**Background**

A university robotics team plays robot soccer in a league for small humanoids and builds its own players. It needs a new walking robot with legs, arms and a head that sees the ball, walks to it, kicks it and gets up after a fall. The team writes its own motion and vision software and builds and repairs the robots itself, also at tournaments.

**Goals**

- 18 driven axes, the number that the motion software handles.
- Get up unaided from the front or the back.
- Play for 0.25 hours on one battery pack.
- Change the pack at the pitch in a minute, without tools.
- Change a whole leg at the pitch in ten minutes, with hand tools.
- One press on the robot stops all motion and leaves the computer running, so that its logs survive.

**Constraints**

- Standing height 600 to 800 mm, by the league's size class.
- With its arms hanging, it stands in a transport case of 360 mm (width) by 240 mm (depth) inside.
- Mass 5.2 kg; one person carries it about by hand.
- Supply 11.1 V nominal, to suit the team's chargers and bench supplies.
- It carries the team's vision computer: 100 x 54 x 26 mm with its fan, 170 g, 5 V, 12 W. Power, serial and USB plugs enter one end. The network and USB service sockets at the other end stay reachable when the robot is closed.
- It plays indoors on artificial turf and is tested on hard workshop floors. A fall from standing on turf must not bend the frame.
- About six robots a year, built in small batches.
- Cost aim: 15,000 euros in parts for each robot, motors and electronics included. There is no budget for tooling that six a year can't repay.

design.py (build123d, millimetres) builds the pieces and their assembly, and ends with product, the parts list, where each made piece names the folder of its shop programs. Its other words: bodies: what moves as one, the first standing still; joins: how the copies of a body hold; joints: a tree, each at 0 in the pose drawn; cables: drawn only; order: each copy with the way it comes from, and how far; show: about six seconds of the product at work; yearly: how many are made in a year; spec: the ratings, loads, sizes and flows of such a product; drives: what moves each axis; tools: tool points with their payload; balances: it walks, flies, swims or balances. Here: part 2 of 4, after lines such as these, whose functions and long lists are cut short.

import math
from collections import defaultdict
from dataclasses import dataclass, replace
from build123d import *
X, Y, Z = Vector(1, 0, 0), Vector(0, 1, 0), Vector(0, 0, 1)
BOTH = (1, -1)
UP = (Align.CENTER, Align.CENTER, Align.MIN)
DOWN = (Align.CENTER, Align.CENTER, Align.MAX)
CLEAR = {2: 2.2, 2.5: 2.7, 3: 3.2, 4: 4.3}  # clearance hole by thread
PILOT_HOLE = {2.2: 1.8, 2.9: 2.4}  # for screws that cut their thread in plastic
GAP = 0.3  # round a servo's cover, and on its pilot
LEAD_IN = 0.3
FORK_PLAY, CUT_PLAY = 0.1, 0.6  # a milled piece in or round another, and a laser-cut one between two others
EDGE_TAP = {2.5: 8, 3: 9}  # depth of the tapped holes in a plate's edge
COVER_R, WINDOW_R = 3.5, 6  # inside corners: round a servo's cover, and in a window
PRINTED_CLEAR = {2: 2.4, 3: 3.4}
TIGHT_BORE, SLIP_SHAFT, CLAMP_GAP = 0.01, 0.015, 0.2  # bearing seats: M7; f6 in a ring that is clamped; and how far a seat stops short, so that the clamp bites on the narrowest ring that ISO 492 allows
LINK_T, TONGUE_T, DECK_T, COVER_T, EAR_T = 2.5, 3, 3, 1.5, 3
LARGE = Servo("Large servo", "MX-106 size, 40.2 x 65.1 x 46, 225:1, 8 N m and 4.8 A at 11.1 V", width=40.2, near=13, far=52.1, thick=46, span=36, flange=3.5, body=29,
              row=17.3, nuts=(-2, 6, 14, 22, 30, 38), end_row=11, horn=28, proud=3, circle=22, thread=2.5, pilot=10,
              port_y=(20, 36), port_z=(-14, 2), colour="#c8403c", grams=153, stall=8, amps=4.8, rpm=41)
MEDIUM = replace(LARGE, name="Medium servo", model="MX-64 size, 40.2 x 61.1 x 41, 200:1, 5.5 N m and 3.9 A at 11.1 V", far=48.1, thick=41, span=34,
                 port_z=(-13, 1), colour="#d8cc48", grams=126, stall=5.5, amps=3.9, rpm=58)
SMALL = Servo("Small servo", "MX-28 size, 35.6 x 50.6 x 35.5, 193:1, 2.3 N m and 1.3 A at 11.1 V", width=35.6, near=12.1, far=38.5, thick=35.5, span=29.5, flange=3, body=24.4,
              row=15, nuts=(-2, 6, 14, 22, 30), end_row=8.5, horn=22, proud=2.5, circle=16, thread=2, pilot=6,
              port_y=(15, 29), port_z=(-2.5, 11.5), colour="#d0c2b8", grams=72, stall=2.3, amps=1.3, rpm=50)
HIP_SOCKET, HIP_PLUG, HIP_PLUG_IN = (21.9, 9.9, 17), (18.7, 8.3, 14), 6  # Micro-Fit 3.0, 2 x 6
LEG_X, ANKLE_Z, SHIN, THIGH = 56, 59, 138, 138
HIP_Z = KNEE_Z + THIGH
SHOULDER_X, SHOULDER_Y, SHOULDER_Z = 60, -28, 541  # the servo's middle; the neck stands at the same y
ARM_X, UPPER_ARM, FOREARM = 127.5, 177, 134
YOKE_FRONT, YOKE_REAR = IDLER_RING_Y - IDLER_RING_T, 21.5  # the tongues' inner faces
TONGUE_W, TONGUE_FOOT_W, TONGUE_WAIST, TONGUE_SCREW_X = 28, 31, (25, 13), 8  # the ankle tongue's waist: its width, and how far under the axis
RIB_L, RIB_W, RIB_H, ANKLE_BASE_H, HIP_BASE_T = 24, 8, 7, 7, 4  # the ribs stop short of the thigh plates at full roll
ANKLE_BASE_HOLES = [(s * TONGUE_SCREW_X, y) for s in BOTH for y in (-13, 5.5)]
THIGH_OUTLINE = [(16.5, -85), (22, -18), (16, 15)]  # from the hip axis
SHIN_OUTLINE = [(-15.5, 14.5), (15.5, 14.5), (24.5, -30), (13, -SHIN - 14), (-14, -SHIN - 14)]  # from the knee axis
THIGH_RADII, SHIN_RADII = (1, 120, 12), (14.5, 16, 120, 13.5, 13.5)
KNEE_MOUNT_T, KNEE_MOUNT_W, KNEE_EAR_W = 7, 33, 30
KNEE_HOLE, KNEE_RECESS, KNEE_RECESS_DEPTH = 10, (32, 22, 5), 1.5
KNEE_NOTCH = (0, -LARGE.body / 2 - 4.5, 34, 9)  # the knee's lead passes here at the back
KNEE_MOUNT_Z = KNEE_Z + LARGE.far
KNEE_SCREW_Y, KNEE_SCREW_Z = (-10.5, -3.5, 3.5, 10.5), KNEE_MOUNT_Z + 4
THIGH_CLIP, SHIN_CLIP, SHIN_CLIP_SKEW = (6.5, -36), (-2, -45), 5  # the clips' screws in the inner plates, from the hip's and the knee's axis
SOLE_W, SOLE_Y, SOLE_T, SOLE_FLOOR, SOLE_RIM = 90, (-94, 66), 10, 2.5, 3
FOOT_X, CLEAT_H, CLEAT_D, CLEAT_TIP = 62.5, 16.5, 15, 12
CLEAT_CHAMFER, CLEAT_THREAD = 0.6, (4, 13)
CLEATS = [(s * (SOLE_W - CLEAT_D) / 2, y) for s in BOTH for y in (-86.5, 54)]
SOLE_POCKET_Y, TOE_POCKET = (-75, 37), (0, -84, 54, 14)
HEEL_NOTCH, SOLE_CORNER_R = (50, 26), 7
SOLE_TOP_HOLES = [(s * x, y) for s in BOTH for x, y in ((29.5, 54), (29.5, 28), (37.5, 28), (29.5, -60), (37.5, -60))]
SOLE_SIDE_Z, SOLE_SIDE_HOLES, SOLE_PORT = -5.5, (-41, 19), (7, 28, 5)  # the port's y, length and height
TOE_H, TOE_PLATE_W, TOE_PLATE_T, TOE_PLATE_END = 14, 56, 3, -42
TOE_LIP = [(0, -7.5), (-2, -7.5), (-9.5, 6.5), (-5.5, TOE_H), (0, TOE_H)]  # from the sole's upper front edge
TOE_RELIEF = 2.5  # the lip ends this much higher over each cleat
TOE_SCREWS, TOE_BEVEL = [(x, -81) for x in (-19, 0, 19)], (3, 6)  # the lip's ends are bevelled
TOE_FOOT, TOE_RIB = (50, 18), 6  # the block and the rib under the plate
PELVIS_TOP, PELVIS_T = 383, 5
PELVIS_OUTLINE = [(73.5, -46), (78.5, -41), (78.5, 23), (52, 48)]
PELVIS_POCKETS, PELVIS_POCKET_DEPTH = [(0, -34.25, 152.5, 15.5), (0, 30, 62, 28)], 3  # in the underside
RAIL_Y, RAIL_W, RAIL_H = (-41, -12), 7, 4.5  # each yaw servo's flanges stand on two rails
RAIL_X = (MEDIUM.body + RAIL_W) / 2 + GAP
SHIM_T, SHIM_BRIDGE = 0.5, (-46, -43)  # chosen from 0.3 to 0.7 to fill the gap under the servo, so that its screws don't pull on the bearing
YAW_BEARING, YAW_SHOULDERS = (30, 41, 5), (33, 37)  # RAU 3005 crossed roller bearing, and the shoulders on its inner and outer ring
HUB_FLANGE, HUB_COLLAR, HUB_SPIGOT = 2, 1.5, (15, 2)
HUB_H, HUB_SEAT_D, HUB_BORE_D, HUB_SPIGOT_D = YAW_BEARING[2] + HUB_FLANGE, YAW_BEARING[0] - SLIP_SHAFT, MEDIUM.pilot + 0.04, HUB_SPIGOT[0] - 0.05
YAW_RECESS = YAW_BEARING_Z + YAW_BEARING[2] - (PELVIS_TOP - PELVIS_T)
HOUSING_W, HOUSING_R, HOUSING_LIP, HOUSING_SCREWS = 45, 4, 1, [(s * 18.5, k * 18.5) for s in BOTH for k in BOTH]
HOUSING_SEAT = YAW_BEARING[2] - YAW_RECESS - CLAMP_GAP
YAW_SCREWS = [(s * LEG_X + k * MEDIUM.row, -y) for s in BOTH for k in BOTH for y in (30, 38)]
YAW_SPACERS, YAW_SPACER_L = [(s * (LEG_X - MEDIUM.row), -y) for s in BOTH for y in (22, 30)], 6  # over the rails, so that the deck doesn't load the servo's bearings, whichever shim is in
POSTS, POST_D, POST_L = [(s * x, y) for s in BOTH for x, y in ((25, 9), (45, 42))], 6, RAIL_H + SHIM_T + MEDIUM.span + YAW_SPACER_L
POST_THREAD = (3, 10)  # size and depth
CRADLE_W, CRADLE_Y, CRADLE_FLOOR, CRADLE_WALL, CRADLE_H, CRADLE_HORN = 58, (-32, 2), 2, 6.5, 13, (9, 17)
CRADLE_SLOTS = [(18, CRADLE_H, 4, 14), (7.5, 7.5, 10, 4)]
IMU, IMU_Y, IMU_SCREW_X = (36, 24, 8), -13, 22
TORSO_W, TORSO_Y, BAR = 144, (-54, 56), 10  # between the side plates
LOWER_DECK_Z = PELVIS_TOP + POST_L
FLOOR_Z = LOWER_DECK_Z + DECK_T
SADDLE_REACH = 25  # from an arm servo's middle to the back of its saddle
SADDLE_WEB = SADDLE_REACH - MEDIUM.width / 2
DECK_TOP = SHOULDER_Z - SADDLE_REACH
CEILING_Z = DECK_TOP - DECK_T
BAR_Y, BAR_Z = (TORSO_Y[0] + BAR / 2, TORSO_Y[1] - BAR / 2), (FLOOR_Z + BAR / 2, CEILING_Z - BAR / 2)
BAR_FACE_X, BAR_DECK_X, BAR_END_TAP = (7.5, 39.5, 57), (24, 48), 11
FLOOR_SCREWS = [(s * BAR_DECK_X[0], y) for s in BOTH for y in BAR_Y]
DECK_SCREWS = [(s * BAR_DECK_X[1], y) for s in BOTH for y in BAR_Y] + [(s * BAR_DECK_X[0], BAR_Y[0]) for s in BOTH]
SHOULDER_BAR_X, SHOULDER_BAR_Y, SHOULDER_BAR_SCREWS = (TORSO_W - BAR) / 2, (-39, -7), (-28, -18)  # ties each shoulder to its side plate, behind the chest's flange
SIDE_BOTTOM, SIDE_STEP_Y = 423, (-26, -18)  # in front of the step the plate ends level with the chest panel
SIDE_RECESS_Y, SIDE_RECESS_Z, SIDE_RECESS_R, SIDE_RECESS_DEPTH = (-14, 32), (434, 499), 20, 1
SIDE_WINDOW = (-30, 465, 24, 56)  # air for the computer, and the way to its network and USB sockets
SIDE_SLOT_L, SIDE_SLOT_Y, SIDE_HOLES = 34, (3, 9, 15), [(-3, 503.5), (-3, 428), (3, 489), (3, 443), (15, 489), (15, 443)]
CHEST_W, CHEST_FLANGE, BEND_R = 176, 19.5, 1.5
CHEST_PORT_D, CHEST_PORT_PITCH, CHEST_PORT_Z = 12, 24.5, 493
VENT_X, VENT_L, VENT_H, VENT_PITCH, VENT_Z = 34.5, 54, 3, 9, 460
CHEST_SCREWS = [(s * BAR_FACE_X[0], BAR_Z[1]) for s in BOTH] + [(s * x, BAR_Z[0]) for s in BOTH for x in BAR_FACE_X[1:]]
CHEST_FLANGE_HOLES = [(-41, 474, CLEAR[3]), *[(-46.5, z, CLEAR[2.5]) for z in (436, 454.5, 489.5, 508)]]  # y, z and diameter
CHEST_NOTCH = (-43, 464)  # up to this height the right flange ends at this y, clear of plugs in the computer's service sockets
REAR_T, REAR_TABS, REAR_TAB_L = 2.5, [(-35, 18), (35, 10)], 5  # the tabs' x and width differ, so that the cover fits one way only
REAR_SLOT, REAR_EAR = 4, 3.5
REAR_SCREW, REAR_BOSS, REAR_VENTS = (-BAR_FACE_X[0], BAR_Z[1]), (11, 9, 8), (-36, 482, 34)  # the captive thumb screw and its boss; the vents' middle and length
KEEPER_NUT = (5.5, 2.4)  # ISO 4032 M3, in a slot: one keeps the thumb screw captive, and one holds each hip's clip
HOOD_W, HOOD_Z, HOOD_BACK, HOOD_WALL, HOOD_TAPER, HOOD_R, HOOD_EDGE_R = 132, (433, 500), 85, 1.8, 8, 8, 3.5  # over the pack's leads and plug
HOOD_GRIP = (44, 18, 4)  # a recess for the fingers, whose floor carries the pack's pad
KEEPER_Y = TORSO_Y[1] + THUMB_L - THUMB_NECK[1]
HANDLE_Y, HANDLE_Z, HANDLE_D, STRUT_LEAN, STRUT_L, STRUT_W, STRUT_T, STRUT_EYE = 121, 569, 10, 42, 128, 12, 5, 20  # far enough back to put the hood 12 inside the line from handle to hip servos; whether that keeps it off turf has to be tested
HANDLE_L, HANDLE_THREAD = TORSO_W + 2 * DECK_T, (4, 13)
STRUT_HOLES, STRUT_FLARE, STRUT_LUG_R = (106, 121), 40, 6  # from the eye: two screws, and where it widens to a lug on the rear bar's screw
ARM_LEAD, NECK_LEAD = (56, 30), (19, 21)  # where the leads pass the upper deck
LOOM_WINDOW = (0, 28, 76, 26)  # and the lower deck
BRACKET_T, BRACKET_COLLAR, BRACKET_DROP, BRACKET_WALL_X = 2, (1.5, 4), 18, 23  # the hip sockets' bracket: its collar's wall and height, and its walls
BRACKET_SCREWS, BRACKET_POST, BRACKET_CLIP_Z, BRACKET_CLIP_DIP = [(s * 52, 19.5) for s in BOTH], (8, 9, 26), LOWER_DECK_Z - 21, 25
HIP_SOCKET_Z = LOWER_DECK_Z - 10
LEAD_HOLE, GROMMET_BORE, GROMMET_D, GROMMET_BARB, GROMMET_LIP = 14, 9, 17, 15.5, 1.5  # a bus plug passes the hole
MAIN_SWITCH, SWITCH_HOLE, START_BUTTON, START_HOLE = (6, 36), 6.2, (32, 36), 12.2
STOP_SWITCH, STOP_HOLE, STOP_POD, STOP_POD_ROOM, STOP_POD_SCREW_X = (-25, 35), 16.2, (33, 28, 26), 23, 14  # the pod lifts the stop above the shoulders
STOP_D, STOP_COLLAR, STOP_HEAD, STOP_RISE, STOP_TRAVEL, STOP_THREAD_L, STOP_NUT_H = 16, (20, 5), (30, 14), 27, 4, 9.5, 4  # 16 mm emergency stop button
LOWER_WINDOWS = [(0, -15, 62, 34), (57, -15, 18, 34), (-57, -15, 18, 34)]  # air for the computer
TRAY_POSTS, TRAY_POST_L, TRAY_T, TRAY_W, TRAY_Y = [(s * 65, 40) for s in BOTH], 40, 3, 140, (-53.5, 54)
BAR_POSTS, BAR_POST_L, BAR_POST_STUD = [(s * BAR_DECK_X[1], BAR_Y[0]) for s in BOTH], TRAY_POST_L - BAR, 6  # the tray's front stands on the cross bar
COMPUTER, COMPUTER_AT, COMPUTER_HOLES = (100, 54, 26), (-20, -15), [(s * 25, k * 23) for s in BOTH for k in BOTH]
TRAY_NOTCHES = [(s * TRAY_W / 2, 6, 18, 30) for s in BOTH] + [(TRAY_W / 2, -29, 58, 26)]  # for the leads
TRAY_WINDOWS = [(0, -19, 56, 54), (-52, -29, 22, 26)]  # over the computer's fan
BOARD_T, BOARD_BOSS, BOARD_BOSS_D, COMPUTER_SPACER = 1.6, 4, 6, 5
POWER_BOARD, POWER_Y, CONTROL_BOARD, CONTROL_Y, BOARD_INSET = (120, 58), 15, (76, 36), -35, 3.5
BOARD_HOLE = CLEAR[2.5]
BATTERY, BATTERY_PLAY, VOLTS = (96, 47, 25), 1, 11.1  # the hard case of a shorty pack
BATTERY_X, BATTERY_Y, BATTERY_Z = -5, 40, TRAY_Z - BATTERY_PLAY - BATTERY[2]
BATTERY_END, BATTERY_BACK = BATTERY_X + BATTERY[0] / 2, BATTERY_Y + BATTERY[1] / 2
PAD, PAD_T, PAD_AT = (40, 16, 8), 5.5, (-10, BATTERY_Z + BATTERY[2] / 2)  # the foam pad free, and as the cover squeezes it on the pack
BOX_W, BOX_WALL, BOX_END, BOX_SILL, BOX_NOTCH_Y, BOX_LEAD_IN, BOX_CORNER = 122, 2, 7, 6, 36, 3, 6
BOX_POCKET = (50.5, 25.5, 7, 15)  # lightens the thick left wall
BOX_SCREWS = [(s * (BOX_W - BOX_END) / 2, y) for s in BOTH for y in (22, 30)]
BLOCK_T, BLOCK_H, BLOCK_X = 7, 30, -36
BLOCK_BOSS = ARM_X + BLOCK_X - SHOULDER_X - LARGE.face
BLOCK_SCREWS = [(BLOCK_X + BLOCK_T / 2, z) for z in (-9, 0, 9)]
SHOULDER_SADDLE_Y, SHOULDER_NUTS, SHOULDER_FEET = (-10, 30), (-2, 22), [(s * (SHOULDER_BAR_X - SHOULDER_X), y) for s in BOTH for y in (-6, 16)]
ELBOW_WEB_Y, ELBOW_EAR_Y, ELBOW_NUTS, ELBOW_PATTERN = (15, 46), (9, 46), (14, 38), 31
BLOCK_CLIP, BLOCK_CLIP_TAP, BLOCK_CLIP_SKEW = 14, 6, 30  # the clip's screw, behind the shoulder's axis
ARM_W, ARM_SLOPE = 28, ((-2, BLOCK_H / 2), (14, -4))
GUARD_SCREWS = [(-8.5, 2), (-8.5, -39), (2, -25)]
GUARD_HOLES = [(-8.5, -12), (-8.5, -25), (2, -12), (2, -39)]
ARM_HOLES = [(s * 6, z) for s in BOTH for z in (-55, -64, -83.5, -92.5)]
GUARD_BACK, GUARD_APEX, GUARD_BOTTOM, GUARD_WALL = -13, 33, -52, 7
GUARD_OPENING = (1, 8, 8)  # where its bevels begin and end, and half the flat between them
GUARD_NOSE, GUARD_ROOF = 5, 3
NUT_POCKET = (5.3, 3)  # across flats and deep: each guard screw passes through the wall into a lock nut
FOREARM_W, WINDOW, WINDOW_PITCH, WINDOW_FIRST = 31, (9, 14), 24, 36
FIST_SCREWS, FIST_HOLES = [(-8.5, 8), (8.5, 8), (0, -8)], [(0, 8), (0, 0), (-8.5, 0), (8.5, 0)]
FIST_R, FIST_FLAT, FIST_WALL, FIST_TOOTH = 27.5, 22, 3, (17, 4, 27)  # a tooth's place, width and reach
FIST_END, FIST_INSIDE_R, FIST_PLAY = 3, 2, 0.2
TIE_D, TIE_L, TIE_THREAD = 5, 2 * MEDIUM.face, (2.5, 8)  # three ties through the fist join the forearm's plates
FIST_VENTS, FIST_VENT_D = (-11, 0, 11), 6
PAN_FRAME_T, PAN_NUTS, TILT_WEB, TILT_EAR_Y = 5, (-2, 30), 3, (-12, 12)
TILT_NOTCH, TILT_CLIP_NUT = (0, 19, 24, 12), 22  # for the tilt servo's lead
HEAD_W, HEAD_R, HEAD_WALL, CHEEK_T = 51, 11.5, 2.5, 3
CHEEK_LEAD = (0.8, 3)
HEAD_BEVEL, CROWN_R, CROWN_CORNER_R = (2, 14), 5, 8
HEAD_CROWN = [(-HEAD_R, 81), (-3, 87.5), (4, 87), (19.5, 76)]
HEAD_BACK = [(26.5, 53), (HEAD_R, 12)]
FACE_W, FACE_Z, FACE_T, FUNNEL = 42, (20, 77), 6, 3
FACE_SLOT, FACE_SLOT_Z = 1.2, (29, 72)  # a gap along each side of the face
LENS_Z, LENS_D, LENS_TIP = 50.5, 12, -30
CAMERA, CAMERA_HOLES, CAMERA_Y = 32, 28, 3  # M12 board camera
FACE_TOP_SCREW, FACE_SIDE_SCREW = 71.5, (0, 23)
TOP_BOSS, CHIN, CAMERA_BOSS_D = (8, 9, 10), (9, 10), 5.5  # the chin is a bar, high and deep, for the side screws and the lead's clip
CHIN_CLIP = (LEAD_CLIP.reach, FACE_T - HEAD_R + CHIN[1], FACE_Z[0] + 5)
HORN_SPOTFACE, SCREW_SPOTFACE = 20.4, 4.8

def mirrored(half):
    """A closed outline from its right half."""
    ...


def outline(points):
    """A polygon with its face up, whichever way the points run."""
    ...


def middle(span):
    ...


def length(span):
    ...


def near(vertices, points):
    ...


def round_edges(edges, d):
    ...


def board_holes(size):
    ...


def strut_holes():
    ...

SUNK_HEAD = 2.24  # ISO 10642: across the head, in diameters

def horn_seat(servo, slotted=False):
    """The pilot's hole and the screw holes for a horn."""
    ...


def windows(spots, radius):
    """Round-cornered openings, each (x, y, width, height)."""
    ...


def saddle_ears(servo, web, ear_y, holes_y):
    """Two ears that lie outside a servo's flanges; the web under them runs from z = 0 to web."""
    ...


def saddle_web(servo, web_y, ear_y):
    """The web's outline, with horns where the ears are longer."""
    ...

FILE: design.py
def make_hip_base():
    """Its top is z = 0. Its collar clamps the yaw bearing's inner ring against the hub's flange; the tongues are screwed to its ribs."""
    span = (YOKE_FRONT - TONGUE_T, YOKE_REAR + TONGUE_T)
    with BuildPart() as base:
        with BuildSketch():
            with Locations((0, middle(span))):
                RectangleRounded(TONGUE_W, length(span), 1)
            Circle(YAW_SHOULDERS[0] / 2)
        extrude(amount=-HIP_BASE_T)
        fillet([edge for edge in base.edges().filter_by(Axis.Z) if abs(abs(edge.center().X) - TONGUE_W / 2) < 0.01 and abs(edge.center().Y) < TONGUE_W / 2], WINDOW_R)
        Cylinder(YAW_SHOULDERS[0] / 2, HUB_COLLAR, align=UP)
        Hole(HUB_SPIGOT[0] / 2)
        with Locations(*MEDIUM.horn_holes):
            Hole(CLEAR[2.5] / 2)
        with Locations((0, YOKE_FRONT + RIB_W / 2, -HIP_BASE_T), (0, YOKE_REAR - RIB_W / 2, -HIP_BASE_T)):
            Box(RIB_L, RIB_W, RIB_H, align=DOWN)
        with Locations(Plane.XZ):
            with Locations(*[(s * TONGUE_SCREW_X, -HIP_BASE_T - RIB_H / 2) for s in BOTH]):
                Hole(3 / 2)
    return base.part


def make_ankle_base():
    with BuildPart() as base:
        with BuildSketch():
            with Locations((0, (YOKE_FRONT + YOKE_REAR) / 2)):
                Rectangle(TONGUE_W, YOKE_REAR - YOKE_FRONT)
            with Locations(*ANKLE_BASE_HOLES):
                Circle(3 / 2, mode=Mode.SUBTRACT)
        extrude(amount=ANKLE_BASE_H)
        for y, way in ((YOKE_FRONT, -1), (YOKE_REAR, 1)):
            with Locations(*[Plane((s * TONGUE_SCREW_X, y, ANKLE_BASE_H / 2), z_dir=(0, way, 0)) for s in BOTH]):
                Hole(3 / 2, EDGE_TAP[3])
    return base.part


def make_yaw_hub():
    """The yaw bearing's inner ring stands on z = 0. Eight screws draw hip base, inner ring and hub against the horn: they slip at 12 N m, twice its stall."""
    seat, flange, spigot, bore, ring = HUB_SEAT_D / 2, YAW_SHOULDERS[0] / 2, HUB_SPIGOT_D / 2, HUB_BORE_D / 2, YAW_BEARING[2]
    with BuildPart() as hub:
        with BuildSketch(Plane.XZ) as section:
            Polygon((bore, -HUB_SPIGOT[1]), (spigot, -HUB_SPIGOT[1]), (spigot, CLAMP_GAP), (seat, CLAMP_GAP), (seat, ring), (flange, ring), (flange, HUB_H), (bore, HUB_H), align=None)
            chamfer(near(section.vertices(), [(spigot, -HUB_SPIGOT[1]), (seat, CLAMP_GAP), (bore, HUB_H)]), LEAD_IN)
        revolve()
        with Locations(*MEDIUM.horn_holes):
            Hole(CLEAR[2.5] / 2)
    return hub.part


def make_yaw_shim():
    """Slides in from the front, between the rails and the yaw servo's flanges; the yaw axis is at the origin."""
    with BuildPart() as shim:
        with BuildSketch():
            with Locations((0, SHIM_BRIDGE[0])):
                Rectangle(2 * RAIL_X + RAIL_W, RAIL_Y[1] - SHIM_BRIDGE[0], align=(Align.CENTER, Align.MIN))
            with Locations((0, SHIM_BRIDGE[1])):
                Rectangle(2 * RAIL_X - RAIL_W, RAIL_Y[1] - SHIM_BRIDGE[1], align=(Align.CENTER, Align.MIN), mode=Mode.SUBTRACT)
            with Locations(*[(x - LEG_X, y) for x, y in YAW_SCREWS if x > 0]):
                Circle(CLEAR[2.5] / 2, mode=Mode.SUBTRACT)
        extrude(amount=SHIM_T)
    return shim.part


def make_yaw_housing():
    """The yaw bearing's outer ring stands on its lip at z = 0, and is clamped into the pelvis."""
    with BuildPart() as housing:
        with BuildSketch(Plane.XY.offset(-HOUSING_LIP)):
            RectangleRounded(HOUSING_W, HOUSING_W, HOUSING_R)
        extrude(amount=HOUSING_LIP + HOUSING_SEAT)
        Cylinder(YAW_BEARING[1] / 2, HOUSING_SEAT, align=UP, mode=Mode.SUBTRACT)
        chamfer(round_edges(housing.edges().group_by(Axis.Z)[-1], YAW_BEARING[1]), LEAD_IN)
        Hole(YAW_SHOULDERS[1] / 2)
        with Locations(*[Plane((x, y, -HOUSING_LIP), z_dir=-Z) for x, y in HOUSING_SCREWS]):
            CounterSinkHole(CLEAR[3] / 2, SUNK_HEAD * 3 / 2, counter_sink_angle=90)
    return housing.part


# ================================================================ thigh, shin and foot
def make_thigh_plate():
    seat = horn_seat(LARGE, slotted=True)
    with BuildPart() as plate:
        with BuildSketch() as blank:
            Polygon(*mirrored(THIGH_OUTLINE), align=None)
            for corner, radius in zip(THIGH_OUTLINE, THIGH_RADII):
                fillet(near(blank.vertices(), mirrored([corner])), radius)
            add(seat, mode=Mode.SUBTRACT)
            with Locations(*[(y, KNEE_SCREW_Z - HIP_Z) for y in KNEE_SCREW_Y]):
                Circle(CLEAR[2.5] / 2, mode=Mode.SUBTRACT)
        extrude(amount=LINK_T)
    return plate.part


def with_clip_hole(blank, at):
    """An inner plate is an outer one with a tapped hole for the loom's clip."""
    with BuildPart() as plate:
        add(blank)
        with Locations(at):
            Hole(2.5 / 2)
    return plate.part


def make_inner_thigh_plate():
    return with_clip_hole(make_thigh_plate(), THIGH_CLIP)


def make_inner_shin_plate():
    return with_clip_hole(make_shin_plate(), SHIN_CLIP)


def make_shin_plate():
    seat = horn_seat(LARGE)
    with BuildPart() as plate:
        with BuildSketch() as blank:
            Polygon(*outline(SHIN_OUTLINE), align=None)
            for corner, radius in zip(SHIN_OUTLINE, SHIN_RADII):
                fillet(near(blank.vertices(), [corner]), radius)
            with Locations((0, 0), (0, -SHIN)):
                add(seat, mode=Mode.SUBTRACT)
        extrude(amount=LINK_T)
    return plate.part


def make_knee_mount():
    """The thigh's cross plate, ears up; the knee servo's far end stands on z = KNEE_MOUNT_T."""
    ears = saddle_ears(LARGE, KNEE_MOUNT_T, (-KNEE_EAR_W / 2, KNEE_EAR_W / 2), [s * LARGE.end_row for s in BOTH])
    notch = windows([KNEE_NOTCH], COVER_R)
    with BuildPart() as mount:
        with BuildSketch():
            Rectangle(2 * LARGE.face, KNEE_MOUNT_W)
            Circle(KNEE_HOLE / 2, mode=Mode.SUBTRACT)
            add(notch, mode=Mode.SUBTRACT)
        extrude(amount=KNEE_MOUNT_T)
        add(ears)
        with BuildSketch():
            RectangleRounded(*KNEE_RECESS)
        extrude(amount=KNEE_RECESS_DEPTH, mode=Mode.SUBTRACT)
        with Locations(*[Plane((s * LARGE.face, y, KNEE_MOUNT_Z + KNEE_MOUNT_T - KNEE_SCREW_Z), z_dir=(s, 0, 0)) for s in BOTH for y in KNEE_SCREW_Y]):
            Hole(2.5 / 2, EDGE_TAP[2.5])
    return mount.part


def make_left_sole():
    """Its top is z = 0, and the leg stands inward of its middle."""
    (port_y, port_l, port_h), toe = SOLE_PORT, windows([TOE_POCKET], WINDOW_R + 0.5)
    with BuildPart() as sole:
        with BuildSketch():
            with Locations((0, middle(SOLE_Y))):
                RectangleRounded(SOLE_W, length(SOLE_Y), 1)
            with Locations((0, SOLE_Y[1])):
                RectangleRounded(HEEL_NOTCH[0], 2 * HEEL_NOTCH[1], SOLE_CORNER_R, mode=Mode.SUBTRACT)
            with Locations(*TOE_SCREWS, *[(x + LEG_X - FOOT_X, y) for x, y in ANKLE_BASE_HOLES]):
                Circle(CLEAR[3] / 2, mode=Mode.SUBTRACT)
            with Locations(*SOLE_TOP_HOLES):
                Circle(CLEAR[2.5] / 2, mode=Mode.SUBTRACT)
        extrude(amount=-SOLE_T)
        with BuildSketch(Plane.XY.offset(-SOLE_T)):  # hollow from below
            with Locations((0, middle(SOLE_POCKET_Y))):
                RectangleRounded(SOLE_W - 2 * SOLE_RIM, length(SOLE_POCKET_Y), SOLE_CORNER_R)
            add(toe)
        extrude(amount=SOLE_T - SOLE_FLOOR, mode=Mode.SUBTRACT)
        with Locations(*CLEATS):
            CounterSinkHole(CLEAR[4] / 2, SUNK_HEAD * 4 / 2, counter_sink_angle=90)
        with BuildSketch(Plane.YZ.offset(SOLE_W / 2)):
            with Locations(*[(y, SOLE_SIDE_Z) for y in SOLE_SIDE_HOLES]):
                Circle(CLEAR[2.5] / 2)
        extrude(amount=-SOLE_RIM, mode=Mode.SUBTRACT)
        with BuildSketch(Plane.YZ.offset(-SOLE_W / 2)):
            with Locations((port_y, SOLE_SIDE_Z)):
                SlotOverall(port_l, port_h)
        extrude(amount=SOLE_RIM, mode=Mode.SUBTRACT)
    return sole.part


def make_right_sole():
    left = make_left_sole()
    with BuildPart() as sole:
        add(left)
        mirror(about=Plane.YZ, mode=Mode.REPLACE)
    return sole.part


def make_cleat():
    with BuildPart() as cleat:
        Cone(CLEAT_TIP / 2, CLEAT_D / 2, CLEAT_H, align=UP)
        chamfer(cleat.edges().group_by(Axis.Z)[0], CLEAT_CHAMFER)
        with Locations((0, 0, CLEAT_H)):
            Hole(CLEAT_THREAD[0] / 2, CLEAT_THREAD[1])
    return cleat.part


def make_toe_guard():
    """Stands on the sole's top, z = 0, with its lip over the front edge."""
    with BuildPart() as guard:
        with BuildSketch(Plane.YZ):
            Polygon(*outline([(SOLE_Y[0] + y, z) for y, z in TOE_LIP]), align=None)
        extrude(amount=SOLE_W / 2, both=True)
        with BuildSketch(Plane.XY.offset(TOE_H)):
            nose = SOLE_Y[0] + min(y for y, _ in TOE_LIP)
            Polygon(*mirrored([(SOLE_W / 2 - TOE_BEVEL[0], nose), (SOLE_W / 2, nose + TOE_BEVEL[1]), (SOLE_W / 2, SOLE_Y[0])]), align=None)
        extrude(amount=-2 * TOE_H, mode=Mode.INTERSECT)
        with Locations(*[(x, SOLE_Y[0], TOE_LIP[0][1]) for x, y in CLEATS if y < 0]):
            Box(CLEAT_D, CLEAT_D, TOE_RELIEF, align=UP, mode=Mode.SUBTRACT)
        with Locations((0, SOLE_Y[0], TOE_H)):
            Box(TOE_PLATE_W, TOE_PLATE_END - SOLE_Y[0], TOE_PLATE_T, align=(Align.CENTER, Align.MIN, Align.MAX))
            Box(*TOE_FOOT, TOE_H, align=(Align.CENTER, Align.MIN, Align.MAX))
        with BuildSketch(Plane.YZ):
            Polygon((SOLE_Y[0] + TOE_FOOT[1], 0), (TOE_PLATE_END, TOE_H - TOE_PLATE_T), (SOLE_Y[0] + TOE_FOOT[1], TOE_H - TOE_PLATE_T), align=None)
        extrude(amount=TOE_RIB / 2, both=True)
        with Locations(*TOE_SCREWS):
            Hole(PILOT_HOLE[2.9] / 2)
    return guard.part


# ================================================================ pelvis and torso
def make_pelvis():
    """Its top is z = 0. The yaw servos stand on the rails; their bearings sit in recesses below."""
    hips, pockets = [(s * LEG_X, 0) for s in BOTH], windows(PELVIS_POCKETS, COVER_R)
    with BuildPart() as pelvis:
        with BuildSketch():
            Polygon(*mirrored(PELVIS_OUTLINE), align=None)
        extrude(amount=-PELVIS_T)
        with BuildSketch():
            with Locations(*[(x, middle(RAIL_Y)) for x, _ in hips]):
                with GridLocations(2 * RAIL_X, 0, 2, 1):
                    RectangleRounded(RAIL_W, length(RAIL_Y), 1)
        extrude(amount=RAIL_H)
        with BuildSketch(Plane.XY.offset(-PELVIS_T)):
            add(pockets)
        extrude(amount=PELVIS_POCKET_DEPTH, mode=Mode.SUBTRACT)
        with Locations(*[(x, y, -PELVIS_T) for x, y in hips]):
            Cylinder(YAW_BEARING[1] / 2, YAW_RECESS, align=UP, mode=Mode.SUBTRACT)
        chamfer(round_edges(pelvis.edges().group_by(Axis.Z)[0], YAW_BEARING[1]), LEAD_IN)
        tapped = [(x + a, b) for x, _ in hips for a, b in HOUSING_SCREWS] + [(s * IMU_SCREW_X, IMU_Y) for s in BOTH]
        for places, d in ((hips, YAW_SHOULDERS[1]), (YAW_SCREWS, CLEAR[2.5]), (POSTS, CLEAR[3]), (tapped, 3)):
            with Locations(*places):
                Hole(d / 2)
    return pelvis.part


def tapped_rod(d, long, thread, depth):
    with BuildPart() as rod:
        Cylinder(d / 2, long, align=UP)
        chamfer(rod.edges().filter_by(GeomType.CIRCLE), LEAD_IN)
        with Locations(Plane.YX, Plane.XY.offset(long)):
            Hole(thread / 2, depth)
    return rod.part


def make_pelvis_post():
    return tapped_rod(POST_D, POST_L, *POST_THREAD)


def make_handle_bar():
    return tapped_rod(HANDLE_D, HANDLE_L, *HANDLE_THREAD)


def make_sensor_cradle():
    with BuildPart() as cradle:
        with BuildSketch():
            with Locations((0, middle(CRADLE_Y))):
                Rectangle(CRADLE_W, length(CRADLE_Y))
            with Locations(*[(s * IMU_SCREW_X, IMU_Y) for s in BOTH]):
                Circle(PRINTED_CLEAR[3] / 2, mode=Mode.SUBTRACT)
        extrude(amount=CRADLE_FLOOR)
        with BuildSketch(Plane.XZ.offset(-CRADLE_Y[0])):
            Rectangle(CRADLE_W, CRADLE_H, align=(Align.CENTER, Align.MIN))
            with Locations(*[(s * (CRADLE_W - CRADLE_HORN[0]) / 2, 0) for s in BOTH]):
                Rectangle(*CRADLE_HORN, align=(Align.CENTER, Align.MIN))
            for x, z, wide, high in CRADLE_SLOTS:
                with Locations((x, z), (-x, z)):
                    Rectangle(wide, high, mode=Mode.SUBTRACT)
        extrude(amount=-CRADLE_WALL)
    return cradle.part


def computer_screws():
    return [(COMPUTER_AT[0] + x, COMPUTER_AT[1] + y) for x, y in COMPUTER_HOLES]


def make_lower_deck():
    openings = windows([*LOWER_WINDOWS, LOOM_WINDOW], WINDOW_R)
    with BuildPart() as deck:
        with BuildSketch():
            with Locations((0, middle(TORSO_Y))):
                Rectangle(TORSO_W - CUT_PLAY, length(TORSO_Y) - CUT_PLAY)
            for x, wide in REAR_TABS:  # an ear with a slot for each of the rear cover's tabs
                with Locations((x, TORSO_Y[1] + REAR_T + GAP - REAR_SLOT / 2)):
                    RectangleRounded(wide + CUT_PLAY + 2 * REAR_EAR, REAR_SLOT + 2 * REAR_EAR, 2)
                    Rectangle(wide + CUT_PLAY, REAR_SLOT, mode=Mode.SUBTRACT)
            with Locations(*FLOOR_SCREWS, *POSTS, *TRAY_POSTS, *BRACKET_SCREWS):
                Circle(CLEAR[3] / 2, mode=Mode.SUBTRACT)
            with Locations(*YAW_SPACERS):
                Circle(CLEAR[2.5] / 2, mode=Mode.SUBTRACT)
            with Locations(*computer_screws()):
                Circle(3 / 2, mode=Mode.SUBTRACT)
            add(openings, mode=Mode.SUBTRACT)
        extrude(amount=DECK_T)
    return deck.part


def make_socket_bracket():
    """Hangs under the lower deck at z = 0. Its collar lines the deck's window, its walls hold the hip sockets, and its posts the looms' clips."""
    (_, at, wide, deep), (wall, high), (post_x, post_y) = LOOM_WINDOW, BRACKET_COLLAR, BRACKET_SCREWS[0]
    with BuildPart() as bracket:
        with BuildSketch():
            with Locations((0, at)):
                RectangleRounded(wide + 2 * BRACKET_T, deep + 2 * BRACKET_T, WINDOW_R)
            with Locations((0, post_y)):
                Rectangle(2 * post_x, BRACKET_POST[1])
        extrude(amount=-BRACKET_T)
        with BuildSketch():
            with Locations((0, at)):
                RectangleRounded(wide - 2 * GAP, deep - 2 * GAP, WINDOW_R - GAP)
        extrude(amount=high)
        with BuildSketch(Plane.XY.offset(high)):
            with Locations((0, at)):
                RectangleRounded(wide - 2 * (GAP + wall), deep - 2 * (GAP + wall), WINDOW_R - GAP - wall)
        extrude(amount=-high - BRACKET_T, mode=Mode.SUBTRACT)
        chamfer(bracket.edges().group_by(Axis.Z)[-1], LEAD_IN)
        with Locations(*[(s * BRACKET_WALL_X, at) for s in BOTH]):
            Box(BRACKET_T, deep + 2 * BRACKET_T, BRACKET_DROP, align=DOWN)
            with Locations((0, 0, HIP_SOCKET_Z - LOWER_DECK_Z)):
                Box(BRACKET_T, HIP_SOCKET[0] + GAP, HIP_SOCKET[1] + GAP, mode=Mode.SUBTRACT)
        with Locations(*BRACKET_SCREWS):
            Box(*BRACKET_POST, align=DOWN)
            Hole(PILOT_HOLE[2.9] / 2, 9)
        with Locations(*[Plane((x, y, BRACKET_CLIP_Z - LOWER_DECK_Z), z_dir=Y) for x, y in BRACKET_SCREWS]):
            Hole(PILOT_HOLE[2.9] / 2)
    return bracket.part


def pan_screws():
    return [(s * SMALL.row, SHOULDER_Y + y) for s in BOTH for y in PAN_NUTS]


def shoulder_screws():
    return [(s * SHOULDER_X + x, SHOULDER_Y + y) for s in BOTH for x, y in SHOULDER_FEET]


def pod_screws():
    return [(STOP_SWITCH[0] + s * STOP_POD_SCREW_X, STOP_SWITCH[1]) for s in BOTH]


def make_upper_deck():
    with BuildPart() as deck:
        with BuildSketch():
            with Locations((0, middle(TORSO_Y))):
                RectangleRounded(HANDLE_L - CUT_PLAY, length(TORSO_Y) - CUT_PLAY, 1)
            with Locations(*DECK_SCREWS, *shoulder_screws()):
                Circle(CLEAR[3] / 2, mode=Mode.SUBTRACT)
            with Locations(*pan_screws()):
                Circle(CLEAR[2.5] / 2, mode=Mode.SUBTRACT)
            with Locations(*mirrored([ARM_LEAD]), NECK_LEAD):
                Circle(LEAD_HOLE / 2, mode=Mode.SUBTRACT)
            for places, d in (([MAIN_SWITCH], SWITCH_HOLE), ([START_BUTTON], START_HOLE), (pod_screws(), PRINTED_CLEAR[2])):
                with Locations(*places):
                    Circle(d / 2, mode=Mode.SUBTRACT)
            with Locations(STOP_SWITCH):
                RectangleRounded(STOP_COLLAR[0], STOP_COLLAR[0], 2, mode=Mode.SUBTRACT)
        extrude(amount=DECK_T)
    return deck.part

def make_stop_pod():
    """Stands on the upper deck at z = 0, and holds the stop button's contacts."""
    wide, deep, high = STOP_POD
    with BuildPart() as pod:
        with BuildSketch():
            RectangleRounded(wide, deep, 3)
        extrude(amount=high)
        chamfer(pod.edges().group_by(Axis.Z)[-1], 0.5)
        Box(STOP_POD_ROOM, STOP_POD_ROOM, high - DECK_T, align=UP, mode=Mode.SUBTRACT)
        Hole(STOP_HOLE / 2)
        with Locations(*[Plane((s * STOP_POD_SCREW_X, 0, 0), z_dir=-Z) for s in BOTH]):
            Hole(PILOT_HOLE[2.2] / 2, 9)
    return pod.part


def make_cross_bar():
    with BuildPart() as bar:
        Box(TORSO_W, BAR, BAR)
        with Locations(*[(s * x, 0) for s in BOTH for x in BAR_DECK_X]):
            Hole(3 / 2)
        with Locations(Plane.XZ):
            with Locations(*[(s * x, 0) for s in BOTH for x in BAR_FACE_X]):
                Hole(3 / 2)
        with Locations(*[Plane((s * TORSO_W / 2, 0, 0), z_dir=(s, 0, 0)) for s in BOTH]):
            Hole(3 / 2, BAR_END_TAP)
    return bar.part


def make_shoulder_bar():
    """Lies under the deck's edge: the saddle's outer screws pass up through it, and the side plate's screws go into it."""
    with BuildPart() as bar:
        with Locations((0, middle(SHOULDER_BAR_Y))):
            Box(BAR, length(SHOULDER_BAR_Y), BAR)
        with Locations(*[(0, y) for x, y in shoulder_screws() if x == SHOULDER_BAR_X]):
            Hole(CLEAR[3] / 2)
        with Locations(*[Plane((0, y, 0), z_dir=X) for y in SHOULDER_BAR_SCREWS]):
            Hole(3 / 2)
    return bar.part


def make_left_side_plate():
    """x is the robot's y, y its height; the recess faces +z."""
    opening = windows([SIDE_WINDOW], WINDOW_R)
    with BuildPart() as plate:
        with BuildSketch() as blank:
            Polygon((TORSO_Y[0], FLOOR_Z), (SIDE_STEP_Y[0], FLOOR_Z), (SIDE_STEP_Y[1], SIDE_BOTTOM), (TORSO_Y[1], SIDE_BOTTOM), (TORSO_Y[1], CEILING_Z), (TORSO_Y[0], CEILING_Z), align=None)
            fillet(blank.vertices(), 2)
            with Locations(*[(y, z) for y in BAR_Y for z in BAR_Z], *[(y, BAR_Z[1]) for y in SHOULDER_BAR_SCREWS], *SIDE_HOLES):
                Circle(CLEAR[3] / 2, mode=Mode.SUBTRACT)
            with Locations(*strut_holes()):
                Circle(3 / 2, mode=Mode.SUBTRACT)
            with Locations(*[(y, middle(SIDE_RECESS_Z)) for y in SIDE_SLOT_Y]):
                SlotOverall(SIDE_SLOT_L, VENT_H, rotation=90, mode=Mode.SUBTRACT)
            add(opening, mode=Mode.SUBTRACT)
        extrude(amount=DECK_T)
        with BuildSketch(Plane.XY.offset(DECK_T)):
            with Locations((middle(SIDE_RECESS_Y), middle(SIDE_RECESS_Z))):
                RectangleRounded(length(SIDE_RECESS_Y), length(SIDE_RECESS_Z), SIDE_RECESS_R)
        extrude(amount=-SIDE_RECESS_DEPTH, mode=Mode.SUBTRACT)
    return plate.part


def make_right_side_plate():
    left = make_left_side_plate()
    with BuildPart() as plate:
        add(left)
        mirror(about=Plane.YZ, mode=Mode.REPLACE)
    return plate.part


def chest_openings():
    """Ports, vents and screw holes; y is the height above the floor."""
    with BuildSketch() as openings:
        with Locations((0, CHEST_PORT_Z)):
            with GridLocations(CHEST_PORT_PITCH, 0, 5, 1):
                Circle(CHEST_PORT_D / 2)
        with Locations((0, VENT_Z)):
            with GridLocations(2 * VENT_X, VENT_PITCH, 2, 4):
                Rectangle(VENT_L, VENT_H)
        with Locations(*CHEST_SCREWS):
            Circle(CLEAR[3] / 2)
    return openings.sketch


def flange_height(y):
    """How far behind the chest panel's front the robot's y lies."""
    return y - TORSO_Y[0] + COVER_T


def make_chest_panel():
    """Its front is z = 0, and the flanges rise from it; +x is the robot's right."""
    openings, half = chest_openings(), CHEST_W / 2
    with BuildPart() as panel:
        with BuildSketch(Plane.XZ.offset(-FLOOR_Z)) as section:
            Polygon(*mirrored([(half, 0), (half, CHEST_FLANGE), (half - COVER_T, CHEST_FLANGE), (half - COVER_T, COVER_T)])[:4],
                    (COVER_T - half, COVER_T), (COVER_T - half, CHEST_FLANGE), (-half, CHEST_FLANGE), (-half, 0), align=None)
            fillet(near(section.vertices(), mirrored([(half, 0)])), BEND_R + COVER_T)
            fillet(near(section.vertices(), mirrored([(half - COVER_T, COVER_T)])), BEND_R)
        extrude(amount=FLOOR_Z - DECK_TOP)
        extrude(openings, amount=COVER_T, mode=Mode.SUBTRACT)
        for y, z, d in CHEST_FLANGE_HOLES:
            with Locations(Plane((0, z, flange_height(y)), z_dir=(1, 0, 0))):
                Hole(d / 2)
        with Locations((half, CHEST_NOTCH[1], flange_height(CHEST_NOTCH[0]))):
            Box(COVER_T, CHEST_NOTCH[1] - FLOOR_Z, CHEST_FLANGE, align=(Align.MAX, Align.MAX, Align.MIN), mode=Mode.SUBTRACT)
    return panel.part


def make_rear_cover():
    """A closed hood over the pack, its leads and its plug; it lies as in the robot. Its tabs stand in the lower deck's ears, and one thumb screw holds it shut."""
    seat, floor, (wide, high, corner) = Plane.XZ.offset(-TORSO_Y[1]), Plane.XZ.offset(-BATTERY_BACK - PAD_T), HOOD_GRIP
    deep, inset = HOOD_BACK - TORSO_Y[1], HOOD_WALL / math.cos(math.radians(HOOD_TAPER))
    with BuildPart() as cover:
        with BuildSketch(seat):
            with Locations((0, (FLOOR_Z + CEILING_Z) / 2)):
                RectangleRounded(HANDLE_L - CUT_PLAY, CEILING_Z - FLOOR_Z, 3)
            for x, tab in REAR_TABS:
                with Locations((x, FLOOR_Z)):
                    RectangleRounded(tab, 2 * REAR_TAB_L, 2)
        extrude(amount=REAR_T, dir=Y)
        for less, mode in ((0, Mode.ADD), (1, Mode.SUBTRACT)):
            with BuildSketch(seat):
                with Locations((0, middle(HOOD_Z))):
                    RectangleRounded(HOOD_W - 2 * inset * less, length(HOOD_Z) - 2 * inset * less, HOOD_R - inset * less)
            extrude(amount=HOOD_WALL * less - deep, taper=HOOD_TAPER, mode=mode)
            fillet(cover.edges(Select.LAST).group_by(Axis.Y)[-1], HOOD_EDGE_R - HOOD_WALL * less)
        with BuildSketch(floor):
            with Locations(PAD_AT):
                RectangleRounded(wide + 2 * HOOD_WALL, high + 2 * HOOD_WALL, corner + HOOD_WALL)
        extrude(amount=HOOD_BACK - floor.origin.Y, dir=Y)
        with BuildSketch(floor.offset(-HOOD_WALL)):
            with Locations(PAD_AT):
                RectangleRounded(wide, high, corner)
            with Locations(REAR_VENTS[:2]):
                with GridLocations(0, 2 * VENT_H, 1, 3):
                    SlotOverall(REAR_VENTS[2], VENT_H)
        extrude(amount=deep, dir=Y, mode=Mode.SUBTRACT)
        with BuildSketch(seat):
            with Locations(REAR_SCREW):
                RectangleRounded(*REAR_BOSS[:2], 2)
        extrude(amount=REAR_BOSS[2], dir=Y)
        with BuildSketch(Plane.XZ.offset(-KEEPER_Y)):
            with Locations(REAR_SCREW):
                RegularPolygon((KEEPER_NUT[0] + GAP) / 2, 6, major_radius=False)
                Rectangle(REAR_BOSS[0], KEEPER_NUT[0] + GAP, align=(Align.MIN, Align.CENTER))
        extrude(amount=KEEPER_NUT[1] + GAP, dir=Y, mode=Mode.SUBTRACT)
        with Locations(Plane((REAR_SCREW[0], TORSO_Y[1], REAR_SCREW[1]), z_dir=Y)):
            Hole(PRINTED_CLEAR[3] / 2)
    return cover.part


def make_handle_strut():
    """Its eye is at the origin, and it runs down -y."""
    lug = Vector(BAR_Y[1] - HANDLE_Y, BAR_Z[1] - HANDLE_Z).rotate(Axis.Z, STRUT_LEAN)
    with BuildPart() as strut:
        with BuildSketch() as blank:
            Circle(STRUT_EYE / 2)
            with Locations((0, -STRUT_L / 2)):
                SlotOverall(STRUT_L, STRUT_W, rotation=90)
            fillet([v for v in blank.vertices() if -STRUT_EYE / 2 < v.Y < -1], 10)
            Polygon((0, -STRUT_FLARE), (-STRUT_W / 2, -STRUT_FLARE), (lug.X - STRUT_LUG_R, lug.Y), (-STRUT_W / 2, -STRUT_HOLES[1]), (0, -STRUT_HOLES[1]), align=None)
            fillet(near(blank.vertices(), [(lug.X - STRUT_LUG_R, lug.Y)]), STRUT_LUG_R)
            Circle(CLEAR[4] / 2, mode=Mode.SUBTRACT)
            with Locations(lug, *[(0, -d) for d in STRUT_HOLES]):
                Circle(CLEAR[3] / 2, mode=Mode.SUBTRACT)
        extrude(amount=STRUT_T)
    return strut.part


def board_screws():
    return [(x, y + at) for size, at in ((POWER_BOARD, POWER_Y), (CONTROL_BOARD, CONTROL_Y)) for x, y in board_holes(size)]


def make_board_tray():
    notches, opening = windows(TRAY_NOTCHES, 4), windows(TRAY_WINDOWS, WINDOW_R)
    with BuildPart() as tray:
        with BuildSketch():
            with Locations((0, middle(TRAY_Y))):
                RectangleRounded(TRAY_W, length(TRAY_Y), 3)
            with Locations(*TRAY_POSTS, *BAR_POSTS, *BOX_SCREWS):
                Circle(PRINTED_CLEAR[3] / 2, mode=Mode.SUBTRACT)
            add([notches, opening], mode=Mode.SUBTRACT)
        extrude(amount=TRAY_T)
        with Locations(*[(x, y, TRAY_T + BOARD_BOSS) for x, y in board_screws()]):
            Cylinder(BOARD_BOSS_D / 2, BOARD_BOSS, align=DOWN)
            Hole(PILOT_HOLE[2.2] / 2, BOARD_BOSS + TRAY_T - 1)
    return tray.part


def make_battery_box():
    """Hangs under the tray at z = 0, open to the back."""
    wide, high = BATTERY[0] + 2 * BATTERY_PLAY, BATTERY[2] + BATTERY_PLAY
    front, pocket = BATTERY_Y - BATTERY[1] / 2, windows([BOX_POCKET], 2)
    with BuildPart() as box:
        with Locations((0, front - BOX_WALL, 0)):
            Box(BOX_W, TRAY_Y[1] - front + BOX_WALL, high + BOX_WALL, align=(Align.CENTER, Align.MIN, Align.MAX))
        chamfer(box.edges().filter_by(Axis.Z).group_by(Axis.Y)[0], BOX_CORNER)  # the legs' cores pass here
        with Locations((BATTERY_X, front, 0)):
            Box(wide, BATTERY[1], high, align=(Align.CENTER, Align.MIN, Align.MAX), mode=Mode.SUBTRACT)
        with Locations((0, BOX_NOTCH_Y, 0)):  # fingers grip the pack here, and its leads leave it
            Box(BOX_W, BATTERY[1], high - BOX_SILL, align=(Align.CENTER, Align.MIN, Align.MAX), mode=Mode.SUBTRACT)
        for mouth, deep in ((TRAY_Y[1], high), (BOX_NOTCH_Y, high - BOX_SILL)):  # lead-ins on the sills, on the walls and on the floor
            with BuildSketch():
                with Locations((BATTERY_X, 0)):
                    Polygon(*mirrored([(wide / 2, mouth - 2 * BOX_LEAD_IN), (wide / 2 + BOX_LEAD_IN, mouth)]), align=None)
            extrude(amount=-deep, mode=Mode.SUBTRACT)
        with BuildSketch(Plane.YZ.offset(BATTERY_X)):
            Polygon((TRAY_Y[1] - BOX_LEAD_IN, -high), (TRAY_Y[1], -high - BOX_WALL / 2), (TRAY_Y[1], -high), align=None)
        extrude(amount=wide / 2 + BOX_LEAD_IN / 2, both=True, mode=Mode.SUBTRACT)
        extrude(pocket, amount=-high, mode=Mode.SUBTRACT)
        with Locations(*BOX_SCREWS):
            Hole(PILOT_HOLE[2.9] / 2, 10)
    return box.part


def bare_board(size):
    with BuildPart() as board:
        with BuildSketch():
            Rectangle(*size)
            with Locations(*board_holes(size)):
                Circle(BOARD_HOLE / 2, mode=Mode.SUBTRACT)
        extrude(amount=BOARD_T)
    return board.part


def make_power_board():
    return bare_board(POWER_BOARD)


def make_controller_board():
    return bare_board(CONTROL_BOARD)


# ================================================================ arms
def make_shoulder_saddle():
    web, ears = saddle_web(LARGE, SHOULDER_SADDLE_Y, SHOULDER_SADDLE_Y), saddle_ears(LARGE, SADDLE_WEB, SHOULDER_SADDLE_Y, SHOULDER_NUTS)
    with BuildPart() as saddle:
        extrude(web, amount=SADDLE_WEB)
        add(ears)
        with Locations(*SHOULDER_FEET):
            Hole(3 / 2)
    return saddle.part


def make_elbow_saddle():
    web, ears = saddle_web(MEDIUM, ELBOW_WEB_Y, ELBOW_EAR_Y), saddle_ears(MEDIUM, SADDLE_WEB, ELBOW_EAR_Y, [y for y in MEDIUM.nuts if y >= ELBOW_NUTS[0]])
    with BuildPart() as saddle:
        extrude(web, amount=SADDLE_WEB)
        add(ears)
        with Locations((0, ELBOW_PATTERN)):
            Hole(MEDIUM.pilot / 2)
            with Locations(*MEDIUM.horn_holes):
                Hole(2.5 / 2)
    return saddle.part


def make_shoulder_block():
    """Its boss lies on the shoulder horn at z = 0; x runs between the two arm plates."""
    seat = horn_seat(LARGE)
    with BuildPart() as block:
        Cylinder(LARGE.horn / 2, BLOCK_BOSS, align=UP)
        with Locations((0, 0, BLOCK_BOSS)):
            Box(2 * SADDLE_REACH, BLOCK_H, BLOCK_T, align=UP)
        extrude(seat, amount=BLOCK_BOSS + BLOCK_T, mode=Mode.SUBTRACT)
        with Locations(*[Plane((s * SADDLE_REACH, z, BLOCK_BOSS + BLOCK_T / 2), z_dir=(s, 0, 0)) for s in BOTH for _, z in BLOCK_SCREWS]):
            Hole(2.5 / 2, EDGE_TAP[2.5])
        with Locations(*[Plane((BLOCK_CLIP, s * BLOCK_H / 2, BLOCK_BOSS + BLOCK_T / 2), z_dir=(0, s, 0)) for s in BOTH]):  # one for each arm
            Hole(2.5 / 2, BLOCK_CLIP_TAP)
    return block.part


def make_upper_arm_plate():
    seat, low, half = horn_seat(MEDIUM), ELBOW_PATTERN - UPPER_ARM, ARM_W / 2
    with BuildPart() as plate:
        with BuildSketch() as blank:
            Polygon((-half, low), (half, low), *ARM_SLOPE[::-1], (BLOCK_X, BLOCK_H / 2), (BLOCK_X, -BLOCK_H / 2), (-half, -BLOCK_H / 2), align=None)
            fillet(near(blank.vertices(), [(-half, -BLOCK_H / 2)]), 2)
            with Locations((0, low)):
                Circle(half)
                add(seat, mode=Mode.SUBTRACT)
            with Locations(*BLOCK_SCREWS, *GUARD_SCREWS, *GUARD_HOLES, *ARM_HOLES):
                Circle(CLEAR[2.5] / 2, mode=Mode.SUBTRACT)
        extrude(amount=LINK_T)
    return plate.part


def guard_facets():
    """The three slopes of a guard's top, as planes through its apex."""
    (crest, top), (side, eave), half = *ARM_SLOPE, SADDLE_REACH - FORK_PLAY / 2
    apex, edges = Vector(GUARD_APEX, 0, eave), [((crest, -half, top), (crest, half, top))] + [((crest, s * half, top), (side, s * half, eave)) for s in BOTH]
    normals = [(Vector(a) - apex).cross(Vector(b) - apex) for a, b in edges]
    return [Plane(apex, z_dir=normal if normal.Z > 0 else -normal) for normal in normals]


def make_shoulder_guard():
    """A faceted bumper between the arm plates, open below and toward the torso."""
    (crest, top), (side, eave), half = *ARM_SLOPE, SADDLE_REACH - FORK_PLAY / 2
    room, (mouth, throat, flat) = half - GUARD_WALL, GUARD_OPENING
    bevels, hollow = [(mouth, -room), (throat, -flat), (throat, flat), (mouth, room)], [(side, -room), (GUARD_APEX - GUARD_NOSE, 0), (side, room)]
    with BuildPart() as guard:
        with BuildSketch(Plane.XY.offset(GUARD_BOTTOM)):
            Polygon((GUARD_BACK, -half), (side, -half), (GUARD_APEX, 0), (side, half), (GUARD_BACK, half), (GUARD_BACK, room), *bevels[::-1], (GUARD_BACK, -room), align=None)
        extrude(amount=top - GUARD_BOTTOM)
        with BuildSketch(Plane.XY.offset(GUARD_BOTTOM)):  # the bumper is hollow below
            Polygon((GUARD_BACK, -room), *hollow, (GUARD_BACK, room), align=None)
        extrude(amount=eave - GUARD_BOTTOM - GUARD_ROOF, mode=Mode.SUBTRACT)
        for facet in guard_facets():
            split(bisect_by=facet, keep=Keep.BOTTOM)
        with BuildSketch(Plane.XZ):
            with Locations(*GUARD_SCREWS):
                Circle(CLEAR[2.5] / 2)
        extrude(amount=half, both=True, mode=Mode.SUBTRACT)
        for s in BOTH:
            with BuildSketch(Plane.XZ.offset(s * room)):
                with Locations(*GUARD_SCREWS):
                    RegularPolygon(NUT_POCKET[0] / 2, 6, major_radius=False)
            extrude(amount=s * NUT_POCKET[1], mode=Mode.SUBTRACT)
    return guard.part


def make_forearm_plate():
    seat = horn_seat(MEDIUM, slotted=True)
    with BuildPart() as plate:
        with BuildSketch():
            with Locations((0, -FOREARM / 2)):
                SlotCenterToCenter(FOREARM, FOREARM_W, rotation=90)
            add(seat, mode=Mode.SUBTRACT)
            with Locations((0, -WINDOW_FIRST - 1.5 * WINDOW_PITCH)):
                with GridLocations(0, WINDOW_PITCH, 1, 4):
                    RectangleRounded(*WINDOW, 1.5, mode=Mode.SUBTRACT)
                with Locations((0, WINDOW_PITCH / 4)):
                    with GridLocations(MEDIUM.circle, WINDOW_PITCH / 2, 2, 8):
                        Circle(CLEAR[2.5] / 2, mode=Mode.SUBTRACT)
            with Locations(*[(y, z - FOREARM) for y, z in FIST_SCREWS + FIST_HOLES]):
                Circle(CLEAR[2.5] / 2, mode=Mode.SUBTRACT)
        extrude(amount=LINK_T)
    return plate.part


def make_fist():
    """A hollow drum about z, flat on top, with two ribs that grip the turf; the powder leaves by its vents."""
    (at, wide, reach), half = FIST_TOOTH, (TIE_L - FIST_PLAY) / 2
    with BuildPart() as fist:
        with BuildSketch():
            Circle(FIST_R)
            split(bisect_by=Plane.ZX.offset(FIST_FLAT), keep=Keep.BOTTOM)
            with Locations((at, 0), (-at, 0)):
                Rectangle(wide, reach, align=(Align.CENTER, Align.MAX))
        extrude(amount=half, both=True)
        with BuildSketch() as hollow:
            Circle(FIST_R - FIST_WALL)
            split(bisect_by=Plane.ZX.offset(FIST_FLAT - FIST_WALL), keep=Keep.BOTTOM)
            fillet(hollow.vertices().group_by(Axis.Y)[-1], FIST_INSIDE_R)
        extrude(amount=half - FIST_END, both=True, mode=Mode.SUBTRACT)
        with Locations(*[Plane((0, FIST_FLAT, z), z_dir=(0, 1, 0)) for z in FIST_VENTS]):
            Hole(FIST_VENT_D / 2, FIST_WALL + 1)
        with Locations(*FIST_SCREWS):
            Hole((TIE_D + FIST_PLAY) / 2)
    return fist.part


def make_fist_tie():
    return tapped_rod(TIE_D, TIE_L, *TIE_THREAD)


# ================================================================ neck and head
def make_pan_frame():
    """Lifts the pan servo's cover off the deck; the pan axis is at the origin."""
    with BuildPart() as frame:
        with BuildSketch() as blank:
            with Locations((0, (SMALL.far - SMALL.near - PAN_FRAME_T) / 2)):
                Rectangle(SMALL.width + 2, SMALL.far + SMALL.near + PAN_FRAME_T)
            chamfer(blank.vertices(), 4)
            with Locations((0, (SMALL.body_far - SMALL.near) / 2)):
                RectangleRounded(SMALL.body + CUT_PLAY, SMALL.body_far + SMALL.near + CUT_PLAY, 2.5, mode=Mode.SUBTRACT)
            with Locations(*[(x, y - SHOULDER_Y) for x, y in pan_screws()]):
                Circle(CLEAR[2.5] / 2, mode=Mode.SUBTRACT)
        extrude(amount=PAN_FRAME_T)
    return frame.part


def make_tilt_saddle():
    seat, notch = horn_seat(SMALL), windows([TILT_NOTCH], WINDOW_R - 1)
    ears = saddle_ears(SMALL, TILT_WEB, TILT_EAR_Y, [s * SMALL.end_row for s in BOTH])
    with BuildPart() as saddle:
        with BuildSketch() as web:
            Rectangle(2 * (SMALL.fork + EAR_T), SMALL.width)
            chamfer(web.vertices(), 5)
            add([seat, notch], mode=Mode.SUBTRACT)
        extrude(amount=TILT_WEB)
        add(ears)
    return saddle.part


def head_screws():
    return [(y, z) for y, z in SMALL.horn_holes if abs(y) > abs(z)]


def make_head_housing():
    """A hood, open to the front and below, whose cheeks straddle the tilt servo; the tilt axis is x."""
    half, room = HEAD_W / 2, FACE_W / 2 + GAP
    with BuildPart() as head:
        with BuildSketch(Plane.YZ) as side:
            with BuildLine():
                Polyline((-HEAD_R, 0), *HEAD_CROWN)
                ThreePointArc(HEAD_CROWN[-1], *HEAD_BACK)
                Line(HEAD_BACK[-1], (HEAD_R, 0))
                ThreePointArc((HEAD_R, 0), (0, -HEAD_R), (-HEAD_R, 0))
            make_face()
            fillet(near(side.vertices(), HEAD_CROWN[1:]), CROWN_R)
        extrude(amount=half, both=True, dir=X)
        with BuildSketch(Plane.XY.offset(-HEAD_R)):  # the front edges are bevelled
            Polygon(*mirrored([(half - HEAD_BEVEL[0], -HEAD_R), (half, HEAD_BEVEL[1] - HEAD_R), (half, 3 * HEAD_R)]), align=None)
        extrude(amount=10 * HEAD_R, mode=Mode.INTERSECT)
        with BuildSketch(Plane.XZ) as front:  # and the crown's corners rounded
            with Locations((0, HEAD_CROWN[1][1])):
                Rectangle(HEAD_W + 1, 120, align=(Align.CENTER, Align.MAX))
            fillet(front.vertices().group_by(Axis.Y)[-1], CROWN_CORNER_R)
        extrude(amount=3 * HEAD_R, both=True, mode=Mode.INTERSECT)
        with BuildSketch(Plane.YZ):  # room for the camera
            with BuildLine():
                brow, nape = (HEAD_CROWN[-1][0] - HEAD_WALL, HEAD_CROWN[-1][1] - HEAD_WALL / 2), (HEAD_BACK[-1][0] + 5, FACE_Z[0] + 4)
                Polyline(nape, (2 * HEAD_R, nape[1]), (2 * HEAD_R, FACE_Z[0] - GAP), (-HEAD_R, FACE_Z[0] - GAP), (-HEAD_R, FACE_Z[1] + GAP), (8, FACE_Z[1] + GAP), brow)
                ThreePointArc(brow, (HEAD_BACK[0][0] - HEAD_WALL, HEAD_BACK[0][1]), nape)
            make_face()
        extrude(amount=room, both=True, dir=X, mode=Mode.SUBTRACT)
        with BuildSketch(Plane.XZ):  # the cheeks' tips are bevelled, and they spring to suit the servo's width
            Polygon(*mirrored([(SMALL.face + CHEEK_LEAD[0], -HEAD_R), (SMALL.face, CHEEK_LEAD[1] - HEAD_R), (SMALL.face, FACE_Z[0])]), align=None)
        extrude(amount=3 * HEAD_R, both=True, mode=Mode.SUBTRACT)
        with Locations((0, FACE_T - HEAD_R, FACE_TOP_SCREW - 3)):  # boss for the face's upper screw
            Box(*TOP_BOSS, align=(Align.CENTER, Align.MIN, Align.MIN))
        with Locations(Plane((0, FACE_T - HEAD_R, FACE_TOP_SCREW), z_dir=(0, -1, 0))):
            Hole(PILOT_HOLE[2.2] / 2, TOP_BOSS[1])
        with BuildSketch(Plane.YZ):
            with Locations(*head_screws(), FACE_SIDE_SCREW):
                Circle(PRINTED_CLEAR[2] / 2)
            with Locations((0, -HEAD_R)):  # the horns' pilots slide in from below
                SlotCenterToCenter(2 * HEAD_R, SMALL.pilot + GAP, rotation=90)
        extrude(amount=half, both=True, mode=Mode.SUBTRACT)
        for s in BOTH:
            with Locations(Plane((s * (SMALL.face + CHEEK_T), 0, 0), z_dir=(s, 0, 0))):
                Cylinder(HORN_SPOTFACE / 2, half, align=UP, mode=Mode.SUBTRACT)
            with Locations(Plane((s * (SMALL.face + CHEEK_T), *FACE_SIDE_SCREW), z_dir=(s, 0, 0))):
                Cylinder(SCREW_SPOTFACE / 2, half, align=UP, mode=Mode.SUBTRACT)
    return head.part


def make_head_face():
    """The dished face, which carries the camera on four bosses; it lies as in the head."""
    front, back = Plane.XZ.offset(HEAD_R), Plane.XZ.offset(HEAD_R - FACE_T)
    corners = [(s * CAMERA_HOLES / 2, LENS_Z + k * CAMERA_HOLES / 2) for s in BOTH for k in BOTH]
    with BuildPart() as face:
        with BuildSketch(front):
            with Locations((0, middle(FACE_Z))):
                Rectangle(FACE_W, length(FACE_Z))
            with Locations(*[(s * (FACE_W - FACE_SLOT) / 2, middle(FACE_SLOT_Z)) for s in BOTH]):
                Rectangle(FACE_SLOT, length(FACE_SLOT_Z), mode=Mode.SUBTRACT)
        extrude(amount=-FACE_T)
        with BuildSketch(front):
            with Locations((0, middle(FACE_Z))):
                Rectangle(FACE_W - 2 * FACE_SLOT - 2, length(FACE_Z) - 2)
        with BuildSketch(front.offset(-FUNNEL)):
            with Locations((0, LENS_Z)):
                Rectangle(LENS_D + 2, LENS_D + 2)
        loft(mode=Mode.SUBTRACT)
        with BuildSketch(back):
            with Locations(*corners):
                Circle(CAMERA_BOSS_D / 2)
        extrude(amount=FACE_T - HEAD_R - CAMERA_Y)
        with BuildSketch(back):
            with Locations((0, FACE_Z[0])):
                Rectangle(FACE_W, CHIN[0], align=(Align.CENTER, Align.MIN))
        extrude(amount=-CHIN[1])
        with Locations(*[Plane((x, CAMERA_Y, z), z_dir=(0, 1, 0)) for x, z in corners]):
            Hole(PILOT_HOLE[2.2] / 2, 7)
        with Locations(*[Plane((s * FACE_W / 2, *FACE_SIDE_SCREW), z_dir=(s, 0, 0)) for s in BOTH]):
            Hole(PILOT_HOLE[2.2] / 2, 9)
        with Locations(Plane(CHIN_CLIP, z_dir=Y)):
            Hole(PILOT_HOLE[2.2] / 2, 7)
        with Locations(front):
            with Locations((0, LENS_Z)):
                Hole(LENS_D / 2 + GAP)
            with Locations((0, FACE_TOP_SCREW)):
                CounterBoreHole(PRINTED_CLEAR[2] / 2, SCREW_SPOTFACE / 2, FUNNEL)
    return face.part
